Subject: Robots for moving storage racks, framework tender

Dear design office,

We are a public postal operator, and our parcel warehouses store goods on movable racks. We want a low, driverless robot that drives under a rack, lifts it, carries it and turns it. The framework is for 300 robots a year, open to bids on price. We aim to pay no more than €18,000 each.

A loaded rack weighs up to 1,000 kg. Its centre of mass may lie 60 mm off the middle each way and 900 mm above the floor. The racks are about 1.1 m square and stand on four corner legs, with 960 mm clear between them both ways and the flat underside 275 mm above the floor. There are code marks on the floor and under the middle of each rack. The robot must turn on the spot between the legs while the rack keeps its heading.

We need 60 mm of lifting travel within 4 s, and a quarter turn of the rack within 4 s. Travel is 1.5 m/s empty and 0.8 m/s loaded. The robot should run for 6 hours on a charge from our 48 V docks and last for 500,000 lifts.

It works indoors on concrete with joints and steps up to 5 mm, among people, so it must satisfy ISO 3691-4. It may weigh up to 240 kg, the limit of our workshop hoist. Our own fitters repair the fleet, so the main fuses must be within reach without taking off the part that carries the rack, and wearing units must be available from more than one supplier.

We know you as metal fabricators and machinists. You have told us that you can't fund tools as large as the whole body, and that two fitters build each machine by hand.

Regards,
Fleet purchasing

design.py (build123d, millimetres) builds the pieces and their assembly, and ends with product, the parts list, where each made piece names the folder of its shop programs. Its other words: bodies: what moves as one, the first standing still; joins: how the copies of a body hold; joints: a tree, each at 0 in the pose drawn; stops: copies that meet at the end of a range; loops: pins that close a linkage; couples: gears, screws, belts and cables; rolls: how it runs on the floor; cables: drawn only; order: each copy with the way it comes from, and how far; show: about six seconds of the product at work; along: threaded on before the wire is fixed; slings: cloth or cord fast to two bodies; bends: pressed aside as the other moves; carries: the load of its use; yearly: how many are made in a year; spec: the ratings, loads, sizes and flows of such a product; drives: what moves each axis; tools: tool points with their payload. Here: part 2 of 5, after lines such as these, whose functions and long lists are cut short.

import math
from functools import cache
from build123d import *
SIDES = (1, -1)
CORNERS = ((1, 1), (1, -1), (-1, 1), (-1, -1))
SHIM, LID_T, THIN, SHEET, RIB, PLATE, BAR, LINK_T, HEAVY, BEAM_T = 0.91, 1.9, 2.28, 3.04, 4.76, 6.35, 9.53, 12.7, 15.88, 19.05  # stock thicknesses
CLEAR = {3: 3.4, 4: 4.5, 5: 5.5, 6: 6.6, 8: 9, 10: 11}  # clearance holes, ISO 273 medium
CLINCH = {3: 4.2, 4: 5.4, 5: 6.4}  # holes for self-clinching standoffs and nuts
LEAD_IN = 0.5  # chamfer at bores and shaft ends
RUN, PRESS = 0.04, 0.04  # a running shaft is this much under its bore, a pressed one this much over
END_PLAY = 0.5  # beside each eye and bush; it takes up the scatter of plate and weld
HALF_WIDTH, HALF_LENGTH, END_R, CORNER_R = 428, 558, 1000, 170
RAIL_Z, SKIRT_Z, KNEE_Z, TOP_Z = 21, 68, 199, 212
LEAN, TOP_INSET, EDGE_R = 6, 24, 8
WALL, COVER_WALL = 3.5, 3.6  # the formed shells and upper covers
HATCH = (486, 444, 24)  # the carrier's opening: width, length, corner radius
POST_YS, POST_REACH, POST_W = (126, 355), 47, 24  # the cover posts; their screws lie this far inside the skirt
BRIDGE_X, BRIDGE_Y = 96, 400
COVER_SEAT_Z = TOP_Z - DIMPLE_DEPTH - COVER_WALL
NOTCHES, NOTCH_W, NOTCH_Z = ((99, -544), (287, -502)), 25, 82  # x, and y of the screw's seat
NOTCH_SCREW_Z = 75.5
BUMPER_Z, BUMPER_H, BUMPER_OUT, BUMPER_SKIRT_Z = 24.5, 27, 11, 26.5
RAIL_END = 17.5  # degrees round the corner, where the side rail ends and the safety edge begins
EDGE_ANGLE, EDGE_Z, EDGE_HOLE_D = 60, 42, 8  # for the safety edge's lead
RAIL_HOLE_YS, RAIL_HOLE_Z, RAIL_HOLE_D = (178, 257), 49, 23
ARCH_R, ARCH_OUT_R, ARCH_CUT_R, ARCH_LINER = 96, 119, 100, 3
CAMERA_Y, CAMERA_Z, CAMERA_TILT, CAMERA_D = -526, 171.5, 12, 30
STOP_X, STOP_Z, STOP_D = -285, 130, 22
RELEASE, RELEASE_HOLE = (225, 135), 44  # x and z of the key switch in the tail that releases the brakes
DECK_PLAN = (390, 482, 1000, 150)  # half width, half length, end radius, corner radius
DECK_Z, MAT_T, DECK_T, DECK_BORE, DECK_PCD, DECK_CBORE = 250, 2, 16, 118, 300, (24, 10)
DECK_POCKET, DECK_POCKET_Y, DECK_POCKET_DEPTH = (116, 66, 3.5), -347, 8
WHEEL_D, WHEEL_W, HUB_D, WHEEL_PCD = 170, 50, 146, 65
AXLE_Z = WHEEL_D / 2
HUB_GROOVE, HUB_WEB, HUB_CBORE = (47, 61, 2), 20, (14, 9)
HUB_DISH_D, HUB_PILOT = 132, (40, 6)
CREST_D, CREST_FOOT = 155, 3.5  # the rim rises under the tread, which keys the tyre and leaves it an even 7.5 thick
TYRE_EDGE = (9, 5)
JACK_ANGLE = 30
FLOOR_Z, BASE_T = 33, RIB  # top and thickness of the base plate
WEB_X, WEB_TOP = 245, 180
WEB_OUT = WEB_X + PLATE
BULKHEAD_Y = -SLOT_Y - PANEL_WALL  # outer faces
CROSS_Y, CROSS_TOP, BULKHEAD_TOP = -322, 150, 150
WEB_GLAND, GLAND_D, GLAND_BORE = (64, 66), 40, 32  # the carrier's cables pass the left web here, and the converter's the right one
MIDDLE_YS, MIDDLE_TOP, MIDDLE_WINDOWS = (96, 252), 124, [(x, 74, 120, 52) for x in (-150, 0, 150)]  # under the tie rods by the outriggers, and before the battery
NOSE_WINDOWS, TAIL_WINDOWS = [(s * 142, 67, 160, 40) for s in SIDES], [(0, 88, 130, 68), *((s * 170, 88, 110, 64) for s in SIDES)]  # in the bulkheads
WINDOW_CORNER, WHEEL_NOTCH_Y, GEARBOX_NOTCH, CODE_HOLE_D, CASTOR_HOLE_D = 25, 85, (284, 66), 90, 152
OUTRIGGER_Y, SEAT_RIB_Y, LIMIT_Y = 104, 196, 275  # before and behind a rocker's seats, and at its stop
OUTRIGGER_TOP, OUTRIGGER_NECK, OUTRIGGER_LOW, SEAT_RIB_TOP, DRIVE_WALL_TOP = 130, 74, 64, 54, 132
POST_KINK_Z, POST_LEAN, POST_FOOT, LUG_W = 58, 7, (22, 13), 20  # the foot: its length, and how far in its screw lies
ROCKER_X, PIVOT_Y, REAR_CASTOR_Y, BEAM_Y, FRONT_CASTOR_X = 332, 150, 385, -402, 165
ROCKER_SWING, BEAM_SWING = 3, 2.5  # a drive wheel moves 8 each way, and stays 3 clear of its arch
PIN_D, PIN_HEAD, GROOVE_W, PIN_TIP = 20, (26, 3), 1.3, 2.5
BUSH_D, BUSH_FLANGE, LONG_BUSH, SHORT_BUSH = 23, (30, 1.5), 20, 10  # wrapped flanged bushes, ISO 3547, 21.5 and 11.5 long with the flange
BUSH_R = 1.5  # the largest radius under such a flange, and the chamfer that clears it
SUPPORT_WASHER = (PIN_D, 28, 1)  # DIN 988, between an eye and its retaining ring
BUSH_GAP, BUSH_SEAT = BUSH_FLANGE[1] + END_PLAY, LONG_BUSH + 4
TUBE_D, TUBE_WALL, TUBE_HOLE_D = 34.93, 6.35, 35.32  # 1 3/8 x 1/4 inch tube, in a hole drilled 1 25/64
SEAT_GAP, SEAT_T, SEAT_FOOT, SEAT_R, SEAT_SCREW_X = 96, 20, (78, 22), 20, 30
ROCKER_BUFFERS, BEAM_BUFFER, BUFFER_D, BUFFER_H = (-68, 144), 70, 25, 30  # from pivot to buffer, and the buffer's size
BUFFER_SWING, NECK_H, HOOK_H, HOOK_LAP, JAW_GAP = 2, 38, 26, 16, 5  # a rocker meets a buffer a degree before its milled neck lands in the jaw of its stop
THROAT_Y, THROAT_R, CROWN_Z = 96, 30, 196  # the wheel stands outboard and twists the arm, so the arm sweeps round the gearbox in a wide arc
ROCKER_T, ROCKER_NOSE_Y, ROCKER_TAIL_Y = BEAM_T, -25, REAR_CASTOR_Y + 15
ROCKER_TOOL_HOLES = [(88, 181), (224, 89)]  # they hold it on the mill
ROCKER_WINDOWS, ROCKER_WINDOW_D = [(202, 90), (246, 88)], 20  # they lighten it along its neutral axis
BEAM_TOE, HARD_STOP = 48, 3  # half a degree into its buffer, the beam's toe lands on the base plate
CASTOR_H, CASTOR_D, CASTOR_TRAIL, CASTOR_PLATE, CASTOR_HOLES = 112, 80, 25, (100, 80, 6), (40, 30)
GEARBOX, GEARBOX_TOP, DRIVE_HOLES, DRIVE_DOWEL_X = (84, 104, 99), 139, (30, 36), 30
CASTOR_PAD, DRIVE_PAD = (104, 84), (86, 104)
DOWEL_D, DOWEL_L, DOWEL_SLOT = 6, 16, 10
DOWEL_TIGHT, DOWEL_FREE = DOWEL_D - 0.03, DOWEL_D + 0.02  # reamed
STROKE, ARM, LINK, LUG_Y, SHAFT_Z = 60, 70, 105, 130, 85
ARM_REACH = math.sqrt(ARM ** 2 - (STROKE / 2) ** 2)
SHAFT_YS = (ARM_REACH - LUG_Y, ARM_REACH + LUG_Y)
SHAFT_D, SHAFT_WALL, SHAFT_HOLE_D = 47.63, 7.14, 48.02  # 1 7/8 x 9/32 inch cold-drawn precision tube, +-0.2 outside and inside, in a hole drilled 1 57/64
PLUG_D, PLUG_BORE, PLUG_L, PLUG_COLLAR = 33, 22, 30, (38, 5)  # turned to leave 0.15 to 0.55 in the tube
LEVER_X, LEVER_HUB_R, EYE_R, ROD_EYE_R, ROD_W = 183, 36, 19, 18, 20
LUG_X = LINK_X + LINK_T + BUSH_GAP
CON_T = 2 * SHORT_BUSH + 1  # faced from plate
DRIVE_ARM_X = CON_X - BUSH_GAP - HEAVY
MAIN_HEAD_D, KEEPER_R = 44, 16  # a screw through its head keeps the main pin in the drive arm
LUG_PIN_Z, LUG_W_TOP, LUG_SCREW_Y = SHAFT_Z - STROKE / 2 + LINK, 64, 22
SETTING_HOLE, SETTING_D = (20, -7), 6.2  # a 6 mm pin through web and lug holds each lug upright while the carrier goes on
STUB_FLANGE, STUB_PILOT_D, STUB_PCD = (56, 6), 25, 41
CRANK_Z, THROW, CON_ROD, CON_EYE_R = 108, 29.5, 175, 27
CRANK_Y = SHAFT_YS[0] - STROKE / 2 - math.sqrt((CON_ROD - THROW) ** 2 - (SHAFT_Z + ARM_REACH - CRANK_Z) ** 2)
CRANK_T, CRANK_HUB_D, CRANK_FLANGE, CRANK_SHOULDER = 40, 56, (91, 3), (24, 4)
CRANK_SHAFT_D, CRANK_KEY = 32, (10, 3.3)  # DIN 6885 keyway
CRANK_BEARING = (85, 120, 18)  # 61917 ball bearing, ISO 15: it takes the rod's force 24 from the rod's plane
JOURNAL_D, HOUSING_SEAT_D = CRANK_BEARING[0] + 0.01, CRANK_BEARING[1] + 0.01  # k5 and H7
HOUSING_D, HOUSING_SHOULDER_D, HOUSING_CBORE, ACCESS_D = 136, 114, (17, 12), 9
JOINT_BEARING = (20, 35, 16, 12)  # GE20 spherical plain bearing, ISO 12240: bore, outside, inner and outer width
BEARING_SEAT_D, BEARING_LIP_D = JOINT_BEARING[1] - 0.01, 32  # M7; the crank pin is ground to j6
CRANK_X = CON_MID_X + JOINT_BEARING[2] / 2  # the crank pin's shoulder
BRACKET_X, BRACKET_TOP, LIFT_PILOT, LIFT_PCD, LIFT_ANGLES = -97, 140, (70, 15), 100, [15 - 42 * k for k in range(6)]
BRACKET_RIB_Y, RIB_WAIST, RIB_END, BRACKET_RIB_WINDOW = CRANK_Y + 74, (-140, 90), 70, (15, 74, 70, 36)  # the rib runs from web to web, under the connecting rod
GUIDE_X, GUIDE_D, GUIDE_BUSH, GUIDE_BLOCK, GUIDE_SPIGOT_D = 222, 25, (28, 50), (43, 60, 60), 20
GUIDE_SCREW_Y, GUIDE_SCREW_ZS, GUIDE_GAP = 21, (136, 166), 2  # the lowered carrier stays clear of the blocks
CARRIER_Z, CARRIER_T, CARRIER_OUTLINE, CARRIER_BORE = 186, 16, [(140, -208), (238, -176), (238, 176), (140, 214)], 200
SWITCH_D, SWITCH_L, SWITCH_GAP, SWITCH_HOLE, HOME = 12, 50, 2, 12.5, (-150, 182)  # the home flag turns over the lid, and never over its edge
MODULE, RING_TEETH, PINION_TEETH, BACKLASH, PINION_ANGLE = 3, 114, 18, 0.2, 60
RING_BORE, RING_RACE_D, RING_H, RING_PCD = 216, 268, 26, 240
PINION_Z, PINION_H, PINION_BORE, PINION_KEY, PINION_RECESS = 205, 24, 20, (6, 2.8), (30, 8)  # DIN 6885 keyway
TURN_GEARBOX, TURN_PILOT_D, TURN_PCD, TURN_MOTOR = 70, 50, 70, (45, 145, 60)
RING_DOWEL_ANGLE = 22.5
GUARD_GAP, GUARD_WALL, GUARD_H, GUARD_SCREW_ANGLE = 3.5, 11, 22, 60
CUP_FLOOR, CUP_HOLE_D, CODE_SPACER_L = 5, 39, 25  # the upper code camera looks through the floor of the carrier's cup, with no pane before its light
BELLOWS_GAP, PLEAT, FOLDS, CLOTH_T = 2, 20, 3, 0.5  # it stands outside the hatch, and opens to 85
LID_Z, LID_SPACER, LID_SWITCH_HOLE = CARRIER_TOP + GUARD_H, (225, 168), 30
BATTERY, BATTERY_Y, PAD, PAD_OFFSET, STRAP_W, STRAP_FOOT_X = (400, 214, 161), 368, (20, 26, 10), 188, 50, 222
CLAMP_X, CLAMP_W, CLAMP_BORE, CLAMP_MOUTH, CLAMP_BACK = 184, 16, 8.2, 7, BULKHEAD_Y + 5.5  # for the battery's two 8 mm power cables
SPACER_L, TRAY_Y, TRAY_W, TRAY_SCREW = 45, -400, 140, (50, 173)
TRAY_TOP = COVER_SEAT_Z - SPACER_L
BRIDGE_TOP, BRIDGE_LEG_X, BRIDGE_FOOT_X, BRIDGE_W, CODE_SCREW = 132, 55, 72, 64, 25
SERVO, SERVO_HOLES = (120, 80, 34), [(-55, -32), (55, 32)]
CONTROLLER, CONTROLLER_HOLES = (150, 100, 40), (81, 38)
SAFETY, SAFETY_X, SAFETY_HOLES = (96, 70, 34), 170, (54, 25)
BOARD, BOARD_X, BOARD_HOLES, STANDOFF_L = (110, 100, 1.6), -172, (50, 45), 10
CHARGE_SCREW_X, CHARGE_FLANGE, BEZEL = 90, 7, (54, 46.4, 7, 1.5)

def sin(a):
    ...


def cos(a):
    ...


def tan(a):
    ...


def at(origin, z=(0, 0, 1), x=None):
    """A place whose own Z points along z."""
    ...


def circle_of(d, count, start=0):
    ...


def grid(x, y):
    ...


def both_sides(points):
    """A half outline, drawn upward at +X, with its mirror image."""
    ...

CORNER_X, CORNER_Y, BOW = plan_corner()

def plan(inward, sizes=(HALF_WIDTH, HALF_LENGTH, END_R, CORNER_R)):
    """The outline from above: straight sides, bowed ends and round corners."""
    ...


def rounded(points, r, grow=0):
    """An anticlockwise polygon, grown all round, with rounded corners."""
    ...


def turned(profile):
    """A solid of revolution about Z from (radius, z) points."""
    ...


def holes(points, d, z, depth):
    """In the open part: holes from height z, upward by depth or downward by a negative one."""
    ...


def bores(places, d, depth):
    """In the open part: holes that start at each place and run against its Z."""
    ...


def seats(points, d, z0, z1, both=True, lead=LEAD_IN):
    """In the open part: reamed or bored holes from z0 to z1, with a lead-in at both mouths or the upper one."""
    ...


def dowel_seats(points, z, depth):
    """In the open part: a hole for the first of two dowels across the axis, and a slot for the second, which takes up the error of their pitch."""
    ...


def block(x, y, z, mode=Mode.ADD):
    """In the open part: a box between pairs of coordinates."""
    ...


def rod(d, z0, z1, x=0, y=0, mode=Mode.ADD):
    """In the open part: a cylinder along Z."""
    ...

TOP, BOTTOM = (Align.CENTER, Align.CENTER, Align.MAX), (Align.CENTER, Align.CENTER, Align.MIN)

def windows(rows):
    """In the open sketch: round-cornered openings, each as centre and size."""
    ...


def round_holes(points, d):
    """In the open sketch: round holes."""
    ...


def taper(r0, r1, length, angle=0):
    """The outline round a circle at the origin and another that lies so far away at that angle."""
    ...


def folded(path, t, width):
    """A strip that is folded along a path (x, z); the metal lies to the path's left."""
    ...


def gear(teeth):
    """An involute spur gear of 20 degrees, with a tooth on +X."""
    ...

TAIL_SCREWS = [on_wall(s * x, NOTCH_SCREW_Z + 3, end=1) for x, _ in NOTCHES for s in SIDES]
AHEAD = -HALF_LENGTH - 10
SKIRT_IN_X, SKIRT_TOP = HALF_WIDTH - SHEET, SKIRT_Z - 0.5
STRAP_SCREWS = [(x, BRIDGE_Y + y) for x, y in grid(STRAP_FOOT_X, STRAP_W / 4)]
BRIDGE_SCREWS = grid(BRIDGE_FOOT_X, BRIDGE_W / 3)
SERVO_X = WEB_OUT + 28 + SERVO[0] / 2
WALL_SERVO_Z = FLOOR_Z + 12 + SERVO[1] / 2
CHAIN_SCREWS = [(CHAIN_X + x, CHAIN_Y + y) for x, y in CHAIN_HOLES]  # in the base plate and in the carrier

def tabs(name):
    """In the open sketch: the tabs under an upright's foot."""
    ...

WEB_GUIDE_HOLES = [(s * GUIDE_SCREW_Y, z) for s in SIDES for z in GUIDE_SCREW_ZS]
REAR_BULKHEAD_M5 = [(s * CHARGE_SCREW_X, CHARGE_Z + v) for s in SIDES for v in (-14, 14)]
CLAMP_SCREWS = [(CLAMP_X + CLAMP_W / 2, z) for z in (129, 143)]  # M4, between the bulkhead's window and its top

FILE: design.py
def rear_bulkhead_blank():
    with BuildSketch() as sketch:
        Polygon((-WEB_OUT - 8, FLOOR_Z), (WEB_OUT + 8, FLOOR_Z), (25 - STOP_X, STOP_Z - 20), (25 - STOP_X, BULKHEAD_TOP + 2), (-WEB_OUT - 8, BULKHEAD_TOP + 2), align=None)
        tabs("Rear bulkhead")
        windows(TAIL_WINDOWS)
        round_holes([(-STOP_X, STOP_Z), RELEASE], STOP_D + 0.4)
    return sketch.sketch


def make_rear_bulkhead():
    with BuildPart() as part:
        extrude(rear_bulkhead_blank(), RIB, dir=(0, 0, 1))
        holes(REAR_BULKHEAD_M5, 5, 0, RIB)
        holes(CLAMP_SCREWS, 4, 0, RIB)
    return part.part


RIB_TIP_X = SKIRT_IN_X - 0.1


def make_outrigger():
    """It stands just before a rocker's seats, and carries them back to the web."""
    with BuildPart() as part:
        with BuildSketch() as sketch:
            knee = (ROCKER_X - 20, OUTRIGGER_NECK)
            Polygon((WEB_OUT, FLOOR_Z), (RIB_TIP_X, FLOOR_Z), (RIB_TIP_X, OUTRIGGER_LOW), (ROCKER_X + 20, OUTRIGGER_NECK), knee,
                    (WEB_OUT + 12, MIDDLE_TOP), (WEB_OUT, MIDDLE_TOP), align=None)
            fillet(sketch.vertices().sort_by_distance(knee)[0], 25)
            tabs("Outrigger")
        extrude(amount=PLATE)
    return part.part


def make_seat_rib():
    """It stiffens the base plate just behind a rocker's seats, under the stub shaft's flange."""
    with BuildPart() as part:
        with BuildSketch():
            Polygon((WEB_OUT, FLOOR_Z), (RIB_TIP_X, FLOOR_Z), (RIB_TIP_X, SEAT_RIB_TOP), (WEB_OUT, SEAT_RIB_TOP), align=None)
            tabs("Seat rib")
        extrude(amount=PLATE)
    return part.part


def heel(arm, swing):
    """From the pivot, the end of the underside that meets a buffer; and that underside's height."""
    return arm + BUFFER_D / 2 + 3.5, FLOOR_Z + BUFFER_H + (arm + BUFFER_D / 2) * tan(swing)


NECK_LOW = heel(ROCKER_BUFFERS[1], BUFFER_SWING)[1]
NECK_TOP = NECK_LOW + NECK_H
JAW_LOW, JAW_TOP = (AXLE_Z + (z - AXLE_Z) / cos(ROCKER_SWING) + s * (LIMIT_Y + PLATE / 2 - PIVOT_Y) * tan(ROCKER_SWING) for z, s in ((NECK_LOW, -1), (NECK_TOP, 1)))
HOOK_X, JAW_X = ROCKER_X - ROCKER_T / 2 + HOOK_LAP, ROCKER_X - ROCKER_T / 2 - JAW_GAP


def make_rocker_stop():
    """Its jaw ends a rocker's swing both ways, nearly as far behind the pivot as the wheel is before it."""
    with BuildPart() as part:
        with BuildSketch() as sketch:
            Polygon((WEB_OUT, FLOOR_Z), (RIB_TIP_X, FLOOR_Z), (RIB_TIP_X, JAW_LOW), (JAW_X, JAW_LOW), (JAW_X, JAW_TOP), (HOOK_X, JAW_TOP), (HOOK_X, JAW_TOP + HOOK_H / 2),
                    (JAW_X, JAW_TOP + HOOK_H), (JAW_X - 18, JAW_TOP + HOOK_H), (JAW_X - 30, OUTRIGGER_TOP), (WEB_OUT, OUTRIGGER_TOP), align=None)
            fillet(sketch.vertices().filter_by(lambda v: abs(v.X - JAW_X) < 0.01 and v.Y < JAW_TOP + 1), JAW_GAP - 1)
            tabs("Rocker stop")
        extrude(amount=PLATE)
    return part.part


DRIVE_WALL_M4 = [(SERVO_X + u, WALL_SERVO_Z + v) for u, v in grid(*SERVO_HOLES[1])]  # one diagonal for the drive on each face


def drive_wall_blank():
    with BuildSketch() as sketch:
        Polygon((WEB_OUT, FLOOR_Z), (RIB_TIP_X, FLOOR_Z), (RIB_TIP_X, OUTRIGGER_LOW), (SERVO_X + 70, OUTRIGGER_LOW),
                (SERVO_X + 64, DRIVE_WALL_TOP), (WEB_OUT, DRIVE_WALL_TOP), align=None)
        tabs("Drive wall")
    return sketch.sketch


def make_drive_wall():
    with BuildPart() as part:
        extrude(drive_wall_blank(), RIB, dir=(0, 0, 1))
        holes(DRIVE_WALL_M4, 4, 0, RIB)
    return part.part


LIFT_FACE_X = BRACKET_X + BAR
LIFT_THREADS = [(LIFT_PCD / 2 * cos(a), LIFT_PCD / 2 * sin(a)) for a in LIFT_ANGLES]


def make_motor_bracket():
    """The lift gearbox drops into its recess from above; the crank housing, screwed on from the other side, closes the recess."""
    front, rear = CROSS_Y + RIB / 2, BRACKET_RIB_Y - PLATE / 2
    with BuildPart() as part:
        with BuildSketch():
            Polygon((front, FLOOR_Z), (rear, FLOOR_Z), (rear, BRACKET_TOP), (front, BRACKET_TOP), align=None)
            tabs("Motor bracket")
            with Locations((CRANK_Y, CRANK_Z + LIFT_PILOT[0] / 2)):
                SlotCenterToCenter(LIFT_PILOT[0], LIFT_PILOT[0] + 0.4, rotation=90, mode=Mode.SUBTRACT)
            round_holes([(CRANK_Y + y, CRANK_Z + z) for y, z in LIFT_THREADS], CLEAR[10])
        extrude(amount=BAR)
    return part.part


def make_bracket_rib():
    """It carries the bracket's rear edge, as the cross member does its front edge, and takes the rod's moment into both webs."""
    with BuildPart() as part:
        with BuildSketch() as sketch:
            Polygon((-WEB_X, FLOOR_Z), (WEB_X, FLOOR_Z), (WEB_X, RIB_END), (LIFT_FACE_X + 15, BRACKET_TOP), (BRACKET_X, BRACKET_TOP), RIB_WAIST, (-WEB_X, RIB_END), align=None)
            fillet(sketch.vertices().sort_by_distance(RIB_WAIST)[0], 40)
            tabs("Bracket rib")
            windows([BRACKET_RIB_WINDOW])
        extrude(amount=PLATE)
    return part.part


def make_skirt():
    """The front one, with a side rail at each end."""
    with BuildPart() as part:
        with BuildSketch(Plane.XY.offset(RAIL_Z)):
            add(plan(0))
            add(plan(SHEET), mode=Mode.SUBTRACT)
        extrude(amount=SKIRT_TOP - RAIL_Z)
        with BuildSketch(Plane.YZ):
            Polygon(*[(-y, z) for y, z in SKIRT_END], (AHEAD, RAIL_Z), (AHEAD, SKIRT_Z), align=None)
            round_holes([(-y, RAIL_HOLE_Z) for y in RAIL_HOLE_YS], RAIL_HOLE_D)
        extrude(amount=HALF_WIDTH + 10, both=True, mode=Mode.INTERSECT)
        with BuildSketch():
            Polygon(*both_sides([(CORNER_X + 2 * CORNER_R, AHEAD), (CORNER_X + 2 * CORNER_R, -CORNER_Y - 2 * CORNER_R * tan(RAIL_END)), (CORNER_X, -CORNER_Y)]), align=None)
        extrude(amount=BUMPER_SKIRT_Z, mode=Mode.SUBTRACT)
        bores([EDGE_LEAD * Pos(0, 0, 1)], EDGE_HOLE_D, SHEET + 2)
    return part.part


EDGE_LEAD = at((-CORNER_X - CORNER_R * cos(EDGE_ANGLE), -CORNER_Y - CORNER_R * sin(EDGE_ANGLE), EDGE_Z), (-cos(EDGE_ANGLE), -sin(EDGE_ANGLE), 0))
SKIRT_END = [(ARCH_CUT_R + 0.5, SKIRT_Z), (ARCH_CUT_R + 0.5, FLOOR_Z - 1), (WHEEL_NOTCH_Y, FLOOR_Z - 1), (WHEEL_NOTCH_Y, RAIL_Z)]
POST_PATH = [(-POST_FOOT[0], FLOOR_Z), (0, FLOOR_Z), (0, POST_KINK_Z), (-(COVER_SEAT_Z - POST_KINK_Z) * tan(POST_LEAN), COVER_SEAT_Z), (-POST_REACH - POST_W / 2, COVER_SEAT_Z)]
POST_HOLE, POST_FOOT_HOLE = (-POST_REACH, 0), (-POST_FOOT[1], 0)


def make_cover_post():
    """Its origin lies on the skirt's inner face; +X is outward."""
    with BuildPart() as part:
        add(folded(POST_PATH, SHEET, POST_W))
        holes([POST_HOLE], CLINCH[5], COVER_SEAT_Z, -SHEET)
        holes([POST_FOOT_HOLE], CLINCH[5], FLOOR_Z, SHEET)
    return part.part


TAIL_KINK_Z = SKIRT_Z - (WALL / cos(LEAN) - SHEET) / tan(LEAN)
TAIL_LUG_PATH = [(0, FLOOR_Z), (0, TAIL_KINK_Z), (-24 * sin(LEAN), TAIL_KINK_Z + 24 * cos(LEAN))]
TAIL_HOLE_Z = TAIL_SCREWS[0].offset(-WALL).origin.Z
TAIL_LUG_HOLE = Plane((-(TAIL_HOLE_Z - TAIL_KINK_Z) * tan(LEAN), 0, TAIL_HOLE_Z), z_dir=(cos(LEAN), 0, sin(LEAN)))


def make_tail_lug():
    with BuildPart() as part:
        add(folded(TAIL_LUG_PATH, SHEET, LUG_W))
        bores([TAIL_LUG_HOLE.offset(1)], CLINCH[4], SHEET + 2)
    return part.part


def nose_lug_blank():
    with BuildSketch() as sketch:
        Polygon(*both_sides([(LUG_W, FLOOR_Z), (LUG_W / 2, NOTCH_Z + 1)]), align=None)
        fillet(sketch.vertices().group_by(Axis.Y)[-1], 4)
        tabs("Nose lug")
    return sketch.sketch


def make_nose_lug():
    with BuildPart() as part:
        extrude(nose_lug_blank(), RIB, dir=(0, 0, 1))
        holes([(0, NOTCH_SCREW_Z)], 4, 0, RIB)
    return part.part


# ---------------------------------------------------------------- suspension

CASTOR_TOP, DRIVE_TOP = CASTOR_H + BAR, GEARBOX_TOP + BAR
HUB_TUBE_L = SEAT_GAP - 2 * BUSH_GAP


NECK_YS = (LIMIT_Y - 9, LIMIT_Y + 9)
ROCKER_FACES = [((ROCKER_NOSE_Y + 5, 52), DRIVE_TOP, -1), (NECK_YS, NECK_LOW, -1), (NECK_YS, NECK_TOP, 1),
                ((REAR_CASTOR_Y - 42, ROCKER_TAIL_Y - 5), CASTOR_TOP, -1)]  # milled from the tube's hole: y, z, facing


def rocker_outline():
    (fore, fore_z), (aft, _) = (heel(abs(arm), BUFFER_SWING) for arm in ROCKER_BUFFERS)
    clear = OUTRIGGER_NECK + 6
    toe = [(PIVOT_Y - fore, fore_z), (OUTRIGGER_Y - 10, fore_z), (OUTRIGGER_Y - 7, clear), (OUTRIGGER_Y + 9, clear)]
    hub = [(PIVOT_Y - 13, AXLE_Z - 30), (PIVOT_Y + 13, AXLE_Z - 30), (PIVOT_Y + 50, NECK_LOW), (PIVOT_Y + aft, NECK_LOW)]
    throat, nape = (THROAT_Y, DRIVE_TOP), (PIVOT_Y + 12, 118)
    under = [(ROCKER_NOSE_Y, DRIVE_TOP), throat, *toe, *hub, (REAR_CASTOR_Y - 47, CASTOR_TOP), (ROCKER_TAIL_Y, CASTOR_TOP)]
    over = [(ROCKER_TAIL_Y, CASTOR_TOP + 12), (REAR_CASTOR_Y - 40, CASTOR_TOP + 26), (REAR_CASTOR_Y - 68, CASTOR_TOP + 20), (LIMIT_Y + 15, NECK_TOP), (LIMIT_Y - 20, NECK_TOP),
            nape, (95, CROWN_Z), (35, CROWN_Z), (ROCKER_NOSE_Y, DRIVE_TOP + 12)]
    with BuildSketch() as sketch:
        Polygon(*under, *over, align=None)
        for corner in under + over:
            fillet(sketch.vertices().sort_by_distance(corner)[0], THROAT_R if corner in (throat, nape) else 5)
    return sketch.sketch


def make_rocker_arm():
    with BuildPart() as part:
        with BuildSketch():
            add(rocker_outline())
            round_holes([(PIVOT_Y, AXLE_Z)], TUBE_HOLE_D)
            round_holes(ROCKER_TOOL_HOLES, CLEAR[6])
            round_holes(ROCKER_WINDOWS, ROCKER_WINDOW_D)
        extrude(amount=ROCKER_T)
    return part.part


def make_castor_beam():
    reach, heel_z = heel(BEAM_BUFFER, BEAM_SWING)
    half = [(BEAM_TOE + 4, FLOOR_Z + BEAM_TOE * tan(HARD_STOP)), (BEAM_TOE + 6, heel_z), (reach + 2, heel_z), (FRONT_CASTOR_X - 60, CASTOR_TOP), (FRONT_CASTOR_X + 45, CASTOR_TOP), (FRONT_CASTOR_X + 45, CASTOR_TOP + 10), (135, 148), (80, 148), (25, 118)]
    with BuildPart() as part:
        with BuildSketch():
            add(rounded(both_sides(half), 5))
            round_holes([(0, AXLE_Z)], TUBE_HOLE_D)
        extrude(amount=BEAM_T)
    return part.part


def pad_blank(w, length):
    with BuildSketch() as sketch:
        RectangleRounded(w, length, 8)
    return sketch.sketch


def make_castor_plate():
    with BuildPart() as part:
        extrude(pad_blank(*CASTOR_PAD), BAR)
        holes(grid(*CASTOR_HOLES), 8, 0, BAR)
    return part.part


DRIVE_DOWELS = [(s * DRIVE_DOWEL_X, 0) for s in SIDES]


def make_drive_plate():
    with BuildPart() as part:
        extrude(pad_blank(*DRIVE_PAD), BAR)
        holes(grid(*DRIVE_HOLES), CLEAR[10], 0, BAR)
        dowel_seats(DRIVE_DOWELS, 0, BAR)
    return part.part


def tube(d, wall, length):
    with BuildPart() as part:
        rod(d, -length / 2, length / 2)
        rod(d - 2 * wall, -length / 2, length / 2, mode=Mode.SUBTRACT)
    return part.part


def make_pivot_tube():
    """Thick-walled tube, reamed at each end for a bush."""
    with BuildPart() as part:
        add(tube(TUBE_D, TUBE_WALL, HUB_TUBE_L))
        seats([(0, 0)], BUSH_D, HUB_TUBE_L / 2 - BUSH_SEAT, HUB_TUBE_L / 2, both=False, lead=BUSH_R)
        add(mirror(part.part, Plane.XY, mode=Mode.PRIVATE), mode=Mode.INTERSECT)
    return part.part


def seat_outline():
    """About its bore; the foot lies toward -Y."""
    foot, shoulder = FLOOR_Z - AXLE_Z, FLOOR_Z - AXLE_Z + SEAT_FOOT[1]
    with BuildSketch() as sketch:
        Polygon(*both_sides([(SEAT_FOOT[0] / 2, foot), (SEAT_FOOT[0] / 2, shoulder), (SEAT_R, shoulder), (SEAT_R, 0)]), align=None)
        fillet(sketch.vertices().filter_by(lambda v: abs(v.Y - shoulder) < 0.01 and abs(v.X) < SEAT_R + 1), 7)
        Circle(SEAT_R)
    return sketch.sketch


SEAT_FOOT_HOLES = [at((x, FLOOR_Z - AXLE_Z, SEAT_T / 2), (0, -1, 0)) for x in (-SEAT_SCREW_X, 0, SEAT_SCREW_X)]
DOWEL_SEAT = DOWEL_L - 4.5


def make_pivot_seat():
    with BuildPart() as part:
        extrude(seat_outline(), SEAT_T, dir=(0, 0, 1))
        seats([(0, 0)], PIN_D, 0, SEAT_T)
        bores(SEAT_FOOT_HOLES[::2], 8, SEAT_FOOT[1] + 7)
        bores(SEAT_FOOT_HOLES[1:2], DOWEL_TIGHT, DOWEL_SEAT + 2)
    return part.part


def ring_groove(z):
    """Profile points, toward the tip, of a pin's DIN 471 groove whose loaded flank lies at z + GROOVE_W, and of the pin's end."""
    r, floor, end = (PIN_D - RUN) / 2, (PIN_D - 1) / 2, z + GROOVE_W + PIN_TIP
    return [(r, z), (floor, z), (floor, z + GROOVE_W), (r, z + GROOVE_W), (r, end - 0.8), (r - 0.8, end), (0, end)]


def pin_profile(grip, pressed=0):
    """A headed pin: the head lies under z = 0, the ring's groove starts at grip."""
    tight, head = (PIN_D + PRESS) / 2, PIN_HEAD[0] / 2
    shank = [(tight, 0), (tight, pressed - 0.5), ((PIN_D - RUN) / 2, pressed - 0.2)] if pressed else [((PIN_D - RUN) / 2, 0)]
    return [(0, -PIN_HEAD[1]), (head, -PIN_HEAD[1]), (head, 0), *shank, *ring_groove(grip)]


PIVOT_GRIP = SEAT_GAP + 2 * SEAT_T + END_PLAY
LINK_GRIP = HEAVY + BUSH_GAP + LINK_T + END_PLAY + SUPPORT_WASHER[2]
MAIN_L = LEVER_X + HEAVY - DRIVE_ARM_X + 1
MAIN_PROFILE = [(0, -PIN_HEAD[1]), (MAIN_HEAD_D / 2, -PIN_HEAD[1]), (MAIN_HEAD_D / 2, 0), ((PIN_D - RUN) / 2, 0), ((PIN_D - RUN) / 2, MAIN_L - 1), (PIN_D / 2 - 1, MAIN_L), (0, MAIN_L)]

def make_pivot_pin():
    return turned(pin_profile(PIVOT_GRIP))


def make_link_pin():
    return turned(pin_profile(LINK_GRIP, HEAVY))


def make_main_pin():
    """It slides by hand through drive arm, connecting rod, tie rod and lever."""
    with BuildPart() as part:
        add(turned(MAIN_PROFILE))
        holes([(KEEPER_R, 0)], CLEAR[5], 0, -PIN_HEAD[1])
    return part.part


# ---------------------------------------------------------------- drive wheel, about Z from its inner face

HUB_FLANGE_Z = WHEEL_W - HUB_WEB
WHEEL_HOLES, JACK_HOLES = circle_of(WHEEL_PCD, 6), circle_of(WHEEL_PCD, 2, JACK_ANGLE)
HALF_RIM = [(HUB_D / 2, 0), (HUB_D / 2, CREST_FOOT), (CREST_D / 2, CREST_FOOT + (CREST_D - HUB_D) / 2)]
RIM = [*HALF_RIM, *((r, WHEEL_W - z) for r, z in HALF_RIM[::-1])]


def make_wheel_hub():
    inner, outer, depth = HUB_GROOVE
    pilot, floor = HUB_PILOT[0] / 2, HUB_FLANGE_Z + HUB_PILOT[1] + 1
    with BuildPart() as part:
        add(turned([(0, floor), (pilot, floor), (pilot, HUB_FLANGE_Z + LEAD_IN), (pilot + LEAD_IN, HUB_FLANGE_Z), (HUB_DISH_D / 2, HUB_FLANGE_Z), (HUB_DISH_D / 2, 0),
                    *RIM, (outer, WHEEL_W), (outer, WHEEL_W - depth), (inner, WHEEL_W - depth), (inner, WHEEL_W), (0, WHEEL_W)]))
        holes(WHEEL_HOLES, CLEAR[8], WHEEL_W, -HUB_WEB)
        holes(WHEEL_HOLES, HUB_CBORE[0], WHEEL_W, -HUB_CBORE[1])
        holes(JACK_HOLES, 6, WHEEL_W, -HUB_WEB)
    return part.part


def make_tyre():
    r, (down, back) = WHEEL_D / 2, TYRE_EDGE
    with BuildPart() as part:
        with BuildSketch(Plane.XZ) as section:
            Polygon((r - down, 0), (r, back), (r, WHEEL_W - back), (r - down, WHEEL_W), *RIM[::-1], align=None)
            fillet(section.vertices().group_by(Axis.X)[-1], 4)
        revolve(axis=Axis.Z)
    return part.part


# ---------------------------------------------------------------- lift

SHAFT_END_X = WEB_X - BUSH_GAP
SHAFT_TUBE_L = 2 * (SHAFT_END_X - PLUG_COLLAR[1])


def make_lever_shaft():
    return tube(SHAFT_D, SHAFT_WALL, SHAFT_TUBE_L)


PLUG_PROFILE = [(PLUG_D / 2 - 1, -PLUG_L), (PLUG_D / 2, 1 - PLUG_L), (PLUG_D / 2, 0), (PLUG_COLLAR[0] / 2, 0), (PLUG_COLLAR[0] / 2, PLUG_COLLAR[1])]


def make_shaft_plug():
    """One is welded by its collar into each end of a lever shaft, and then reamed for the bush."""
    with BuildPart() as part:
        add(turned([(PLUG_BORE / 2, -PLUG_L), *PLUG_PROFILE, (PLUG_BORE / 2, PLUG_COLLAR[1])]))
        seats([(0, 0)], BUSH_D, PLUG_COLLAR[1] - BUSH_SEAT, PLUG_COLLAR[1], both=False, lead=BUSH_R)
    return part.part


LEVER_EYES = [(-ARM, 0), (0, ARM)]  # to the link and to the tie rod, at half stroke
KEEPER_HOLE = (0, ARM - KEEPER_R)


def lever_blank(angles=(180, 90)):
    with BuildSketch() as sketch:
        for angle in angles:
            add(taper(LEVER_HUB_R, EYE_R, ARM, angle))
        if len(angles) > 1:
            fillet(sketch.vertices().sort_by_distance((-LEVER_HUB_R, LEVER_HUB_R))[0], 20)
        round_holes([(0, 0)], SHAFT_HOLE_D)
    return sketch.sketch


def make_lever():
    with BuildPart() as part:
        extrude(lever_blank(), HEAVY, dir=(0, 0, 1))
        seats(LEVER_EYES, PIN_D, 0, HEAVY)
    return part.part


def make_drive_arm():
    with BuildPart() as part:
        extrude(lever_blank((90,)), HEAVY, dir=(0, 0, 1))
        seats(LEVER_EYES[1:], PIN_D, 0, HEAVY)
        holes([KEEPER_HOLE], 5, 0, HEAVY)
    return part.part


def rod_blank(length, big=ROD_EYE_R):
    with BuildSketch() as sketch:
        Circle(big)
        with Locations((length, 0)):
            Circle(ROD_EYE_R)
        Rectangle(length, ROD_W + (big - ROD_EYE_R) * 2 / 3, align=(Align.MIN, Align.CENTER))
        fillet(sketch.vertices().filter_by(lambda v: abs(v.Y) > 1), 20)
    return sketch.sketch


def flat_rod(length):
    with BuildPart() as part:
        extrude(rod_blank(length), LINK_T, dir=(0, 0, 1))
        seats([(0, 0), (length, 0)], BUSH_D, 0, LINK_T, lead=BUSH_R)
    return part.part


def make_link():
    return flat_rod(LINK)


def make_tie_rod():
    return flat_rod(2 * LUG_Y)


BEARING_LIP = (CON_T - JOINT_BEARING[3]) / 2


def make_connecting_rod():
    """The spherical bearing stops on a lip. Two bushes share the small eye's load, at 36 MPa; their sleeves end 1 apart."""
    with BuildPart() as part:
        extrude(rod_blank(CON_ROD, CON_EYE_R), CON_T, dir=(0, 0, 1))
        holes([(0, 0)], BEARING_LIP_D, 0, CON_T)
        seats([(0, 0)], BEARING_SEAT_D, BEARING_LIP, CON_T, both=False)
        seats([(CON_ROD, 0)], BUSH_D, 0, CON_T, lead=BUSH_R)
    return part.part


LUG_RISE = CARRIER_Z - LUG_PIN_Z
LUG_HOLES, LUG_THREAD = [at((s * LUG_SCREW_Y, LUG_RISE, HEAVY / 2), (0, 1, 0)) for s in SIDES], 18


def lug_outline():
    with BuildSketch() as sketch:
        add(rounded(both_sides([(LUG_W_TOP / 2 - 14, -EYE_R), (LUG_W_TOP / 2, -2), (LUG_W_TOP / 2, LUG_RISE)]), 3))
    return sketch.sketch


def make_carrier_lug():
    with BuildPart() as part:
        extrude(lug_outline(), HEAVY, dir=(0, 0, 1))
        seats([(0, 0)], PIN_D, 0, HEAVY)
        holes([SETTING_HOLE], SETTING_D, 0, HEAVY)
        bores(LUG_HOLES, 8, LUG_THREAD)
    return part.part


STUB_TIP = PLATE + BUSH_GAP + LONG_BUSH
STUB_PROFILE = [(0, -STUB_FLANGE[1]), (STUB_FLANGE[0] / 2, -STUB_FLANGE[1]), (STUB_FLANGE[0] / 2, 0), ((STUB_PILOT_D - RUN) / 2, 0), ((STUB_PILOT_D - RUN) / 2, PLATE - 0.6),
                (STUB_PILOT_D / 2 - 0.5, PLATE - 0.1), ((PIN_D - RUN) / 2, PLATE - 0.1), ((PIN_D - RUN) / 2, STUB_TIP - 1), (PIN_D / 2 - 1, STUB_TIP), (0, STUB_TIP)]
COUNTERSINK_D = 11.2  # ISO 10642, M5


def make_stub_shaft():
    sink = (COUNTERSINK_D - CLEAR[5]) / 2
    with BuildPart() as part:
        add(turned(STUB_PROFILE))
        holes(circle_of(STUB_PCD, 4, 45), CLEAR[5], 0, -STUB_FLANGE[1])
        with Locations(*[(x, y, -STUB_FLANGE[1]) for x, y in circle_of(STUB_PCD, 4, 45)]):
            Cone(COUNTERSINK_D / 2, CLEAR[5] / 2, sink, align=BOTTOM, mode=Mode.SUBTRACT)
    return part.part


# The crank lies along Z, with its pin's shoulder at z = 0.
CRANK_FACE = -CRANK_SHOULDER[1]
JOURNAL_TOP, CRANK_BACK = CRANK_FACE - CRANK_FLANGE[1], CRANK_FACE - CRANK_T
JOURNAL_END = JOURNAL_TOP - CRANK_BEARING[2]
CRANK_PROFILE = [(CRANK_HUB_D / 2 - LEAD_IN, CRANK_BACK), (CRANK_HUB_D / 2, CRANK_BACK + LEAD_IN), (CRANK_HUB_D / 2, JOURNAL_END), (JOURNAL_D / 2 - 1, JOURNAL_END),
                 (JOURNAL_D / 2, JOURNAL_END + 1), (JOURNAL_D / 2, JOURNAL_TOP), (CRANK_FLANGE[0] / 2, JOURNAL_TOP), (CRANK_FLANGE[0] / 2, CRANK_FACE)]
CRANK_PIN_L, CRANK_PIN_THREAD = JOINT_BEARING[2] - 0.5, 16  # the pin ends short of its bearing's ball, so the washer clamps the ball
CRANK_SET_Z = (JOURNAL_END + CRANK_BACK) / 2
CRANK_SET_SCREW = at((CRANK_HUB_D / 2, 0, CRANK_SET_Z), (1, 0, 0))


def make_crank():
    """A disc that runs in its own ball bearing. The pin stands on -Y, and the keyway lies on +X."""
    r = PIN_D / 2
    with BuildPart() as part:
        add(turned([(0, CRANK_BACK), *CRANK_PROFILE, (0, CRANK_FACE)]))
        with Locations((0, -THROW, 0)):
            add(turned([(0, CRANK_FACE), (CRANK_SHOULDER[0] / 2, CRANK_FACE), (CRANK_SHOULDER[0] / 2, 0), (r, 0), (r, CRANK_PIN_L - 0.8), (r - 0.8, CRANK_PIN_L), (0, CRANK_PIN_L)]))
        holes([(0, -THROW)], 8, CRANK_PIN_L, -CRANK_PIN_THREAD)
        holes([(0, 0)], CRANK_SHAFT_D, CRANK_BACK, CRANK_T)
        with Locations((0, 0, CRANK_BACK)):
            Cone(CRANK_SHAFT_D / 2 + LEAD_IN, CRANK_SHAFT_D / 2, LEAD_IN, align=BOTTOM, mode=Mode.SUBTRACT)
        block((0, CRANK_SHAFT_D / 2 + CRANK_KEY[1]), (-CRANK_KEY[0] / 2, CRANK_KEY[0] / 2), (CRANK_BACK, CRANK_FACE), Mode.SUBTRACT)
        bores([CRANK_SET_SCREW], 8, (CRANK_HUB_D - CRANK_SHAFT_D) / 2)
    return part.part


LOW_EYES = [(y - ARM_REACH, SHAFT_Z - STROKE / 2) for y in SHAFT_YS]
TOP_EYES = [(y - STROKE / 2, SHAFT_Z + ARM_REACH) for y in SHAFT_YS]


def dead_centre(reach):
    """The connecting rod's angle, from +Y toward +Z, when it is in line with the crank and its small eye lies so far from the crank's axis."""
    y, z = SHAFT_YS[0] - CRANK_Y, SHAFT_Z - CRANK_Z
    span = math.hypot(y, z)
    return math.degrees(math.atan2(z, y) + math.acos((span ** 2 + reach ** 2 - ARM ** 2) / (2 * span * reach)))


CON_ANGLE, CRANK_HIGH = dead_centre(CON_ROD - THROW), dead_centre(CON_ROD + THROW)
CRANK_LOW, KEY_ANGLE = CON_ANGLE + 180, CON_ANGLE + 90
CRANK_SWEEP, LIFT_TOP = CRANK_LOW - CRANK_HIGH, CRANK_Y + (CON_ROD + THROW) * cos(CRANK_HIGH) - TOP_EYES[0][0]

# The housing lies along Z from the bracket, with the robot's up as its Y.
HOUSING_FLOOR, HOUSING_L = BRACKET_X - CRANK_X + JOURNAL_END, BRACKET_X - CRANK_X + JOURNAL_TOP
HOUSING_RECESS = LIFT_PILOT[1] - BAR + END_PLAY
HOUSING_BORE = [(HOUSING_SEAT_D / 2 + 1, HOUSING_L), (HOUSING_SEAT_D / 2, HOUSING_L - 1), (HOUSING_SEAT_D / 2, HOUSING_FLOOR), (HOUSING_SHOULDER_D / 2, HOUSING_FLOOR),
                (HOUSING_SHOULDER_D / 2, HOUSING_FLOOR - 1), (CRANK_HUB_D / 2 + 2, HOUSING_FLOOR - 1), (CRANK_HUB_D / 2 + 2, HOUSING_RECESS)]
HOUSING_PILOT = [(LIFT_PILOT[0] / 2, HOUSING_RECESS), (LIFT_PILOT[0] / 2, LEAD_IN), (LIFT_PILOT[0] / 2 + LEAD_IN, 0)]
ACCESS_HOLE = at((-HOUSING_D / 2 * cos(KEY_ANGLE), HOUSING_D / 2 * sin(KEY_ANGLE), BRACKET_X - CRANK_X + CRANK_SET_Z), (-cos(KEY_ANGLE), sin(KEY_ANGLE), 0))


def make_crank_housing():
    """It centres on the gearbox's own pilot, and shares its six screws. A key reaches the crank's set screw from above."""
    with BuildPart() as part:
        add(turned([(HOUSING_D / 2, 0), (HOUSING_D / 2, HOUSING_L), *HOUSING_BORE, *HOUSING_PILOT]))
        holes(LIFT_THREADS, CLEAR[10], 0, HOUSING_FLOOR)
        holes(LIFT_THREADS, HOUSING_CBORE[0], HOUSING_FLOOR, -HOUSING_CBORE[1])
        bores([ACCESS_HOLE], ACCESS_D, HOUSING_D / 2)
    return part.part


GUIDE_FACE = WEB_X - SHIM - GUIDE_X
GUIDE_LOW = CARRIER_Z - GUIDE_GAP - GUIDE_BLOCK[2]
GUIDE_HOLES, GUIDE_THREAD = [at((GUIDE_FACE, y, z - GUIDE_LOW), (1, 0, 0)) for y, z in WEB_GUIDE_HOLES], 16


def guide_outline():
    back, side = GUIDE_FACE - GUIDE_BLOCK[0], GUIDE_BLOCK[1] / 2
    return rounded([(back, 16 - side), (back + 16, -side), (GUIDE_FACE, -side), (GUIDE_FACE, side), (back + 16, side), (back, side - 16)], 2)


def make_guide_block():
    with BuildPart() as part:
        extrude(guide_outline(), GUIDE_BLOCK[2], dir=(0, 0, 1))
        seats([(0, 0)], GUIDE_BUSH[0], 0, GUIDE_BLOCK[2])
        bores(GUIDE_HOLES, 6, GUIDE_THREAD)
    return part.part


def make_guide_shim():
    """It lies between web and guide block; its thickness is picked so that both posts run free."""
    with BuildPart() as part:
        with BuildSketch():
            with Locations((0, GUIDE_LOW + (GUIDE_BLOCK[2] - 6) / 2)):
                RectangleRounded(GUIDE_BLOCK[1], GUIDE_BLOCK[2] - 6, 2)
            round_holes(WEB_GUIDE_HOLES, CLEAR[6])
        extrude(amount=SHIM)
    return part.part


POST_L, POST_SPIGOT, POST_THREAD = GUIDE_GAP + GUIDE_BLOCK[2] + STROKE, CARRIER_T - 0.5, 22
POST_PROFILE = [(0, -POST_SPIGOT), (GUIDE_SPIGOT_D / 2 - 0.6, -POST_SPIGOT), ((GUIDE_SPIGOT_D - RUN) / 2, 0.6 - POST_SPIGOT), ((GUIDE_SPIGOT_D - RUN) / 2, 0),
                ((GUIDE_D - RUN) / 2, 0), ((GUIDE_D - RUN) / 2, POST_L - 3), (GUIDE_D / 2 - 1.5, POST_L), (0, POST_L)]


def make_guide_post():
    """Its shoulder lies at z = 0; it hangs along +Z from the carrier, and fills its bush at the top of the stroke too."""
    with BuildPart() as part:
        add(turned(POST_PROFILE))
        holes([(0, 0)], 10, -POST_SPIGOT, POST_THREAD)
    return part.part


PINION = (MODULE * (RING_TEETH + PINION_TEETH) / 2 * cos(PINION_ANGLE), MODULE * (RING_TEETH + PINION_TEETH) / 2 * sin(PINION_ANGLE))
RING_HOLES, RING_DOWELS, DECK_DOWELS = circle_of(RING_PCD, 8), circle_of(RING_PCD, 2, RING_DOWEL_ANGLE), circle_of(DECK_PCD, 2, RING_DOWEL_ANGLE)
TURN_HOLES, TURN_CBORE = [(PINION[0] + u, PINION[1] + v) for u, v in circle_of(TURN_PCD, 4, 45)], (11, 6.5)
LUG_SCREWS = [(x, y + s * LUG_SCREW_Y) for x, y in grid(LUG_X + HEAVY / 2, LUG_Y) for s in SIDES]
GUIDES, LID_SPACERS = [(s * GUIDE_X, 0) for s in SIDES], grid(*LID_SPACER)
CODE_SPACERS = [(0, s * CODE_SCREW) for s in SIDES]
CUP_M4 = CODE_SPACERS + CHAIN_SCREWS
DOWEL_DEPTH = DOWEL_L / 2 + 1
GUARD_R = MODULE * (PINION_TEETH + 2) / 2 + GUARD_GAP
GUARD_SCREWS = [(PINION[0] + (GUARD_R + GUARD_WALL / 2) * cos(a), PINION[1] + (GUARD_R + GUARD_WALL / 2) * sin(a)) for a in (PINION_ANGLE + s * GUARD_SCREW_ANGLE for s in SIDES)]


def carrier_outline():
    return rounded(both_sides(CARRIER_OUTLINE), 18)


def make_carrier():
    """The floor of its cup shuts the way from the deck's opening to the linkage."""
    with BuildPart() as part:
        extrude(carrier_outline(), CARRIER_T, dir=(0, 0, 1))
        holes([(0, 0)], CARRIER_BORE, CARRIER_T, CUP_FLOOR - CARRIER_T)
        for points, d in (([(0, 0)], CUP_HOLE_D), ([PINION], TURN_PILOT_D), (RING_HOLES, 8), (LUG_SCREWS, CLEAR[8]), (TURN_HOLES, CLEAR[6]), ([HOME], SWITCH_HOLE),
                          (GUIDES, GUIDE_SPIGOT_D), (GUARD_SCREWS + LID_SPACERS + CUP_M4, 4)):
            holes(points, d, 0, CARRIER_T)
        dowel_seats(RING_DOWELS, CARRIER_T, -DOWEL_DEPTH)
        holes(TURN_HOLES, TURN_CBORE[0], CARRIER_T, -TURN_CBORE[1])
    return part.part


def make_pinion():
    with BuildPart() as part:
        extrude(gear(PINION_TEETH), PINION_H, dir=(0, 0, 1))
        holes([(0, 0)], PINION_BORE, 0, PINION_H)
        holes([(0, 0)], PINION_RECESS[0], PINION_H, -PINION_RECESS[1])
        block((0, PINION_BORE / 2 + PINION_KEY[1]), (-PINION_KEY[0] / 2, PINION_KEY[0] / 2), (0, PINION_H), Mode.SUBTRACT)
    return part.part


def mesh_guard_blank():
    with BuildSketch() as sketch:
        with Locations(PINION):
            Circle(GUARD_R + GUARD_WALL)
            Circle(GUARD_R, mode=Mode.SUBTRACT)
        Circle(MODULE * (RING_TEETH + 2) / 2 + GUARD_GAP, mode=Mode.SUBTRACT)
        fillet(sketch.vertices().filter_by(lambda v: math.hypot(v.X, v.Y) < MODULE * (RING_TEETH + 2) / 2 + GUARD_GAP + 0.01), 2)
    return sketch.sketch


def make_mesh_guard():
    """It stands round the pinion and closes both nips of the mesh."""
    with BuildPart() as part:
        extrude(mesh_guard_blank(), GUARD_H, dir=(0, 0, 1))
        holes(GUARD_SCREWS, CLEAR[4], 0, GUARD_H)
    return part.part


def round_hatch(grow):
    with BuildSketch() as sketch:
        RectangleRounded(HATCH[0] + 2 * grow, HATCH[1] + 2 * grow, HATCH[2] + grow)
    return sketch.sketch


def make_carrier_lid():
    """It rises with the carrier, roofs the hatch round the slewing ring and holds the bellows."""
    with BuildPart() as part:
        with BuildSketch():
            add(round_hatch(BELLOWS_GAP + PLEAT))
            round_holes([(0, 0)], MODULE * (RING_TEETH + 2) + 2 * GUARD_GAP)
            round_holes([PINION], 2 * GUARD_R)
            round_holes([HOME], LID_SWITCH_HOLE)
            round_holes(GUARD_SCREWS + LID_SPACERS, CLEAR[4])
        extrude(amount=LID_T)
    return part.part


def bellows():
    """Bought to size, and drawn shut: flat pleats that are joined at the inner and the outer edge in turn."""
    step = (LID_Z - TOP_Z - CLOTH_T) / (2 * FOLDS)
    with BuildPart() as part:
        extrude(round_hatch(BELLOWS_GAP + PLEAT), LID_Z - TOP_Z, dir=(0, 0, 1))
        extrude(round_hatch(BELLOWS_GAP), LID_Z - TOP_Z, dir=(0, 0, 1), mode=Mode.SUBTRACT)
        for k in range(2 * FOLDS):
            inner = BELLOWS_GAP + (CLOTH_T if k % 2 == 0 else -CLOTH_T)
            with BuildSketch(Plane.XY.offset(CLOTH_T + k * step)):
                add(round_hatch(inner + PLEAT))
                add(round_hatch(inner), mode=Mode.SUBTRACT)
            extrude(amount=step - CLOTH_T, mode=Mode.SUBTRACT)
    return part.part


# ---------------------------------------------------------------- deck, with its face at z = 0

DECK_HOLES, FLAG_THREAD = circle_of(DECK_PCD, 8), 12


def make_deck():
    """A full plate: it is held only at the ring, and its flat underside leaves a finger no edge to be caught by."""
    with BuildPart() as part:
        extrude(plan(0, DECK_PLAN), DECK_T, dir=(0, 0, -1))
        with BuildSketch():
            with Locations((0, DECK_POCKET_Y)):
                RectangleRounded(*DECK_POCKET)
        extrude(amount=-DECK_POCKET_DEPTH, mode=Mode.SUBTRACT)
        holes([(0, 0)], DECK_BORE, 0, -DECK_T)
        holes(DECK_HOLES, CLEAR[10], 0, -DECK_T)
        holes(DECK_HOLES, DECK_CBORE[0], 0, -DECK_CBORE[1])
        dowel_seats(DECK_DOWELS, -DECK_T, DOWEL_DEPTH)
        holes([HOME], 6, -DECK_T, FLAG_THREAD)
    return part.part


def make_deck_mat():
    """The anti-slip mat that the rack stands on."""
    with BuildPart() as part:
        with BuildSketch():
            add(plan(0.5, DECK_PLAN))
            round_holes([(0, 0)], DECK_BORE)
            round_holes(DECK_HOLES, DECK_CBORE[0])
            with Locations((0, DECK_POCKET_Y)):
                RectangleRounded(*DECK_POCKET, mode=Mode.SUBTRACT)
        extrude(amount=MAT_T)
    return part.part



def hat(foot_x, leg_x, top):
    """The underside of a strap that stands on the base plate."""
    return both_sides([(-foot_x, FLOOR_Z), (-leg_x, FLOOR_Z), (-leg_x, top - THIN)])


STRAP_PATH = hat(STRAP_FOOT_X + 12, BATTERY[0] / 2 + 1.5, COVER_SEAT_Z)
BRIDGE_PATH = hat(BRIDGE_FOOT_X + 10, BRIDGE_LEG_X, BRIDGE_TOP)
TRAY_PATH = both_sides([(-WEB_X, WEB_TOP + 2), (-WEB_X, TRAY_TOP - THIN)])
CODE_HOLES = circle_of(2 * CODE_SCREW, 2)
TRAY_M3 = [(BOARD_X + x, y) for x, y in grid(*BOARD_HOLES)]
TRAY_M4 = [*grid(*CONTROLLER_HOLES), *((SAFETY_X + x, y) for x, y in grid(*SAFETY_HOLES))]
TRAY_M5 = [(s * BRIDGE_X, 0) for s in SIDES]
TRAY_SIDE_HOLES = [at((i * WEB_X, j * TRAY_SCREW[0], TRAY_SCREW[1]), (i, 0, 0)) for i, j in CORNERS]


def make_battery_strap():
    with BuildPart() as part:
        add(folded(STRAP_PATH, THIN, STRAP_W))
        holes([(x, y - BRIDGE_Y) for x, y in STRAP_SCREWS], CLEAR[6], FLOOR_Z, THIN)
        holes(TRAY_M5, CLINCH[5], COVER_SEAT_Z, -THIN)
    return part.part


def make_battery_pad():
    """Soft rubber, 40 Shore A. One lies in each corner of the strap, drawn 1.9 into the battery; pad and strap give, and press with some 220 N."""
    with BuildPart() as part:
        extrude(pad_blank(*PAD[:2]), PAD[2])
    return part.part


def make_cable_clamp():
    """It keeps the battery's power cables off the rear bulkhead's edge. Each snaps in from behind; a tie through the slot goes round the head and presses on both."""
    front = TERMINAL_Y - 8.5
    with BuildPart() as part:
        with BuildSketch():
            Polygon((BULKHEAD_Y, 122), (CLAMP_BACK, 122), (CLAMP_BACK, 194), (front, 194), (front, BULKHEAD_TOP + 3), (BULKHEAD_Y, BULKHEAD_TOP + 3), align=None)
            with Locations(*[(TERMINAL_Y, z) for z in TERMINAL_ZS]):
                Rectangle(10, CLAMP_MOUTH, align=(Align.MIN, Align.CENTER), mode=Mode.SUBTRACT)
        extrude(amount=CLAMP_W)
        seats([(TERMINAL_Y, z) for z in TERMINAL_ZS], CLAMP_BORE, 0, CLAMP_W)
        block((front - 1, CLAMP_BACK + 1), (157, 160), (CLAMP_W / 2 - 3, CLAMP_W / 2 + 3), Mode.SUBTRACT)
        bores([at((CLAMP_BACK, z, CLAMP_W / 2), (1, 0, 0)) for _, z in CLAMP_SCREWS], CLEAR[4], CLAMP_BACK - BULKHEAD_Y)
    return part.part


def make_camera_bridge():
    with BuildPart() as part:
        add(folded(BRIDGE_PATH, THIN, BRIDGE_W))
        holes(BRIDGE_SCREWS, CLEAR[4], FLOOR_Z, THIN)
        holes(CODE_HOLES, CLINCH[4], BRIDGE_TOP, -THIN)
    return part.part


def make_tray():
    with BuildPart() as part:
        add(folded(TRAY_PATH, THIN, TRAY_W))
        for points, d in ((TRAY_M3, 3), (TRAY_M4, 4), (TRAY_M5, 5)):
            holes(points, CLINCH[d], TRAY_TOP, -THIN)
        bores(TRAY_SIDE_HOLES, CLEAR[5], THIN)
    return part.part


def make_io_board():
    with BuildPart() as part:
        with BuildSketch():
            Rectangle(*BOARD[:2])
            round_holes(grid(*BOARD_HOLES), 3.2)
        extrude(amount=BOARD[2])
    return part.part


def make_camera_bezel():
    outside, inside, high, floor = BEZEL
    return turned([(CAMERA_D / 2 + 0.25, 0), (outside / 2, 0), (outside / 2, high - 1), (outside / 2 - 1, high), (inside / 2, high), (inside / 2, floor), (CAMERA_D / 2 + 0.25, floor)])


# ---------------------------------------------------------------- standard parts

@cache
def screw(standard, d, length):
    """The bearing face lies at z = 0 and the shank points to -Z."""
    tip = [(0, -length), (d / 2 - 0.5, -length), (d / 2, 0.5 - length)]
    key = {3: 2.5, 4: 3, 5: 4, 6: 5, 8: 6, 10: 8}[d]
    if standard == "ISO4762":
        r, top = {3: 5.5, 4: 7, 5: 8.5, 6: 10, 8: 13, 10: 16}[d] / 2, d
        head = [(d / 2, 0), (r, 0), (r, 0.9 * d), (r - 0.1 * d, d)]
    elif standard == "ISO7380":
        r, top, key = {3: 5.7, 4: 7.6, 5: 9.5, 6: 10.5, 8: 14}[d] / 2, 0.55 * d, key * 0.8
        head = [(d / 2, 0), (r, 0), (r, 0.08 * d), (0.8 * r, 0.33 * d), (0.45 * r, top)]
    elif standard == "ISO10642":
        top, key, head = 0, key * 0.75, [(d / 2, -0.62 * d), (1.12 * d, 0)]
    else:
        top, key, head = 0, d / 2, [(d / 2, 0)]
    with BuildPart() as part:
        if standard == "ISO4017":
            with BuildSketch():
                RegularPolygon(d * 5 / 6, 6, major_radius=False)
            extrude(amount=d * 2 / 3)
        add(turned([*tip, *head, (0, top)]))
        if standard != "ISO4017":
            with BuildSketch(Plane.XY.offset(top)):
                RegularPolygon(key / 2, 6, major_radius=False)
            extrude(amount=-0.4 * d, mode=Mode.SUBTRACT)
    return part.part


def annulus(inside, outside, high):
    return turned([(inside / 2, 0), (outside / 2, 0), (outside / 2, high), (inside / 2, high)])


def nut(d, flats, high):
    with BuildPart() as part:
        with BuildSketch():
            RegularPolygon(flats / 2, 6, major_radius=False)
            Circle(d / 2, mode=Mode.SUBTRACT)
        extrude(amount=high)
    return part.part


def dowel():
    r = DOWEL_D / 2
    return turned([(0, 0), (r - 0.4, 0), (r, 1), (r, DOWEL_L - 1), (r - 0.4, DOWEL_L), (0, DOWEL_L)])


def bush(length):
    """The flange stands on z = 0 and the sleeve points to -Z. As sold, it is a press fit in an H7 seat."""
    (flange, high), r, sleeve = BUSH_FLANGE, PIN_D / 2, (BUSH_D + PRESS) / 2
    with BuildPart() as part:
        with BuildSketch(Plane.XZ) as section:
            Polygon((r, -length), (sleeve, -length), (sleeve, 0), (flange / 2, 0), (flange / 2, high), (r, high), align=None)
            for corner, radius in (((sleeve, 0), BUSH_R), ((r, high), BUSH_R + high)):
                fillet(section.vertices().sort_by_distance(corner)[0], radius)
        revolve(axis=Axis.Z)
    return part.part


def clinch_nut(d):
    """The body stands on z = 0 and the shank points to -Z."""
    r, shank = {4: 7.9, 5: 8.7}[d] / 2, CLINCH[d] / 2
    return turned([(d / 2, -0.9), (shank, -0.9), (shank, 0), (r, 0), (r, 2), (d / 2, 2)])


def grommet():
    r = EDGE_HOLE_D / 2
    return turned([(r - 1.3, 0.3 - SHEET), (r, 0.3 - SHEET), (r, 0), (r + 1.2, 0), (r + 1.2, 1.5), (r - 1.3, 1.5)])


def web_grommet():
    """It lines the hole from z = 0, with a lip on each face of the web."""
    r, bore = GLAND_D / 2, GLAND_BORE / 2
    return turned([(bore + 1, -2.5), (r + 2, -2.5), (r + 2, 0), (r, 0), (r, PLATE), (r + 2, PLATE), (r + 2, PLATE + 2.5), (bore + 1, PLATE + 2.5), (bore, PLATE), (bore, 0)])


def retaining_ring():
    inside = ring_groove(0)[1][0]
    with BuildPart() as part:
        with BuildSketch():
            Circle(inside + 3)
            with Locations((inside + 2, 0)):
                RectangleRounded(4.5, 11, 2)
            Circle(inside, mode=Mode.SUBTRACT)
            Rectangle(PIN_D, 2, align=(Align.MIN, Align.CENTER), mode=Mode.SUBTRACT)
        extrude(amount=1.2)
    return part.part


def bearing_shell():
    _, outside, _, wide = JOINT_BEARING
    with BuildPart() as part:
        rod(outside, 0, wide)
        with Locations((0, 0, wide / 2)):
            Sphere(14.55, mode=Mode.SUBTRACT)
    return part.part


def bearing_ball():
    bore, _, wide, _ = JOINT_BEARING
    with BuildPart() as part:
        add(annulus(bore, 2 * bore, wide))
        with Locations((0, 0, wide / 2)):
            Sphere(14.5, mode=Mode.INTERSECT)
    return part.part


def ball_ring(outer):
    bore, outside, wide = CRANK_BEARING
    r, back = (bore / 2 + 4.6, outside / 2) if outer else (bore / 2 + 4.5, bore / 2)
    return turned([(back, 0), (r, 0), (r, wide / 2 - 4), (r - 2, wide / 2), (r, wide / 2 + 4), (r, wide), (back, wide)])


def insert():
    return turned([(2, -4), (2.5, -4), (2.5, 0), (2, 0)])


def buffer():
    with BuildPart() as part:
        rod(BUFFER_D, 0, BUFFER_H)
        rod(6, 0, -BASE_T)
    return part.part


def spacer(d, flats, length):
    """A hexagon spacer with a stud below and a tapped hole above."""
    with BuildPart() as part:
        with BuildSketch():
            RegularPolygon(flats / 2, 6, major_radius=False)
        extrude(amount=length)
        rod(d, 0, -5)
        holes([(0, 0)], d, length, -2 * d)
    return part.part
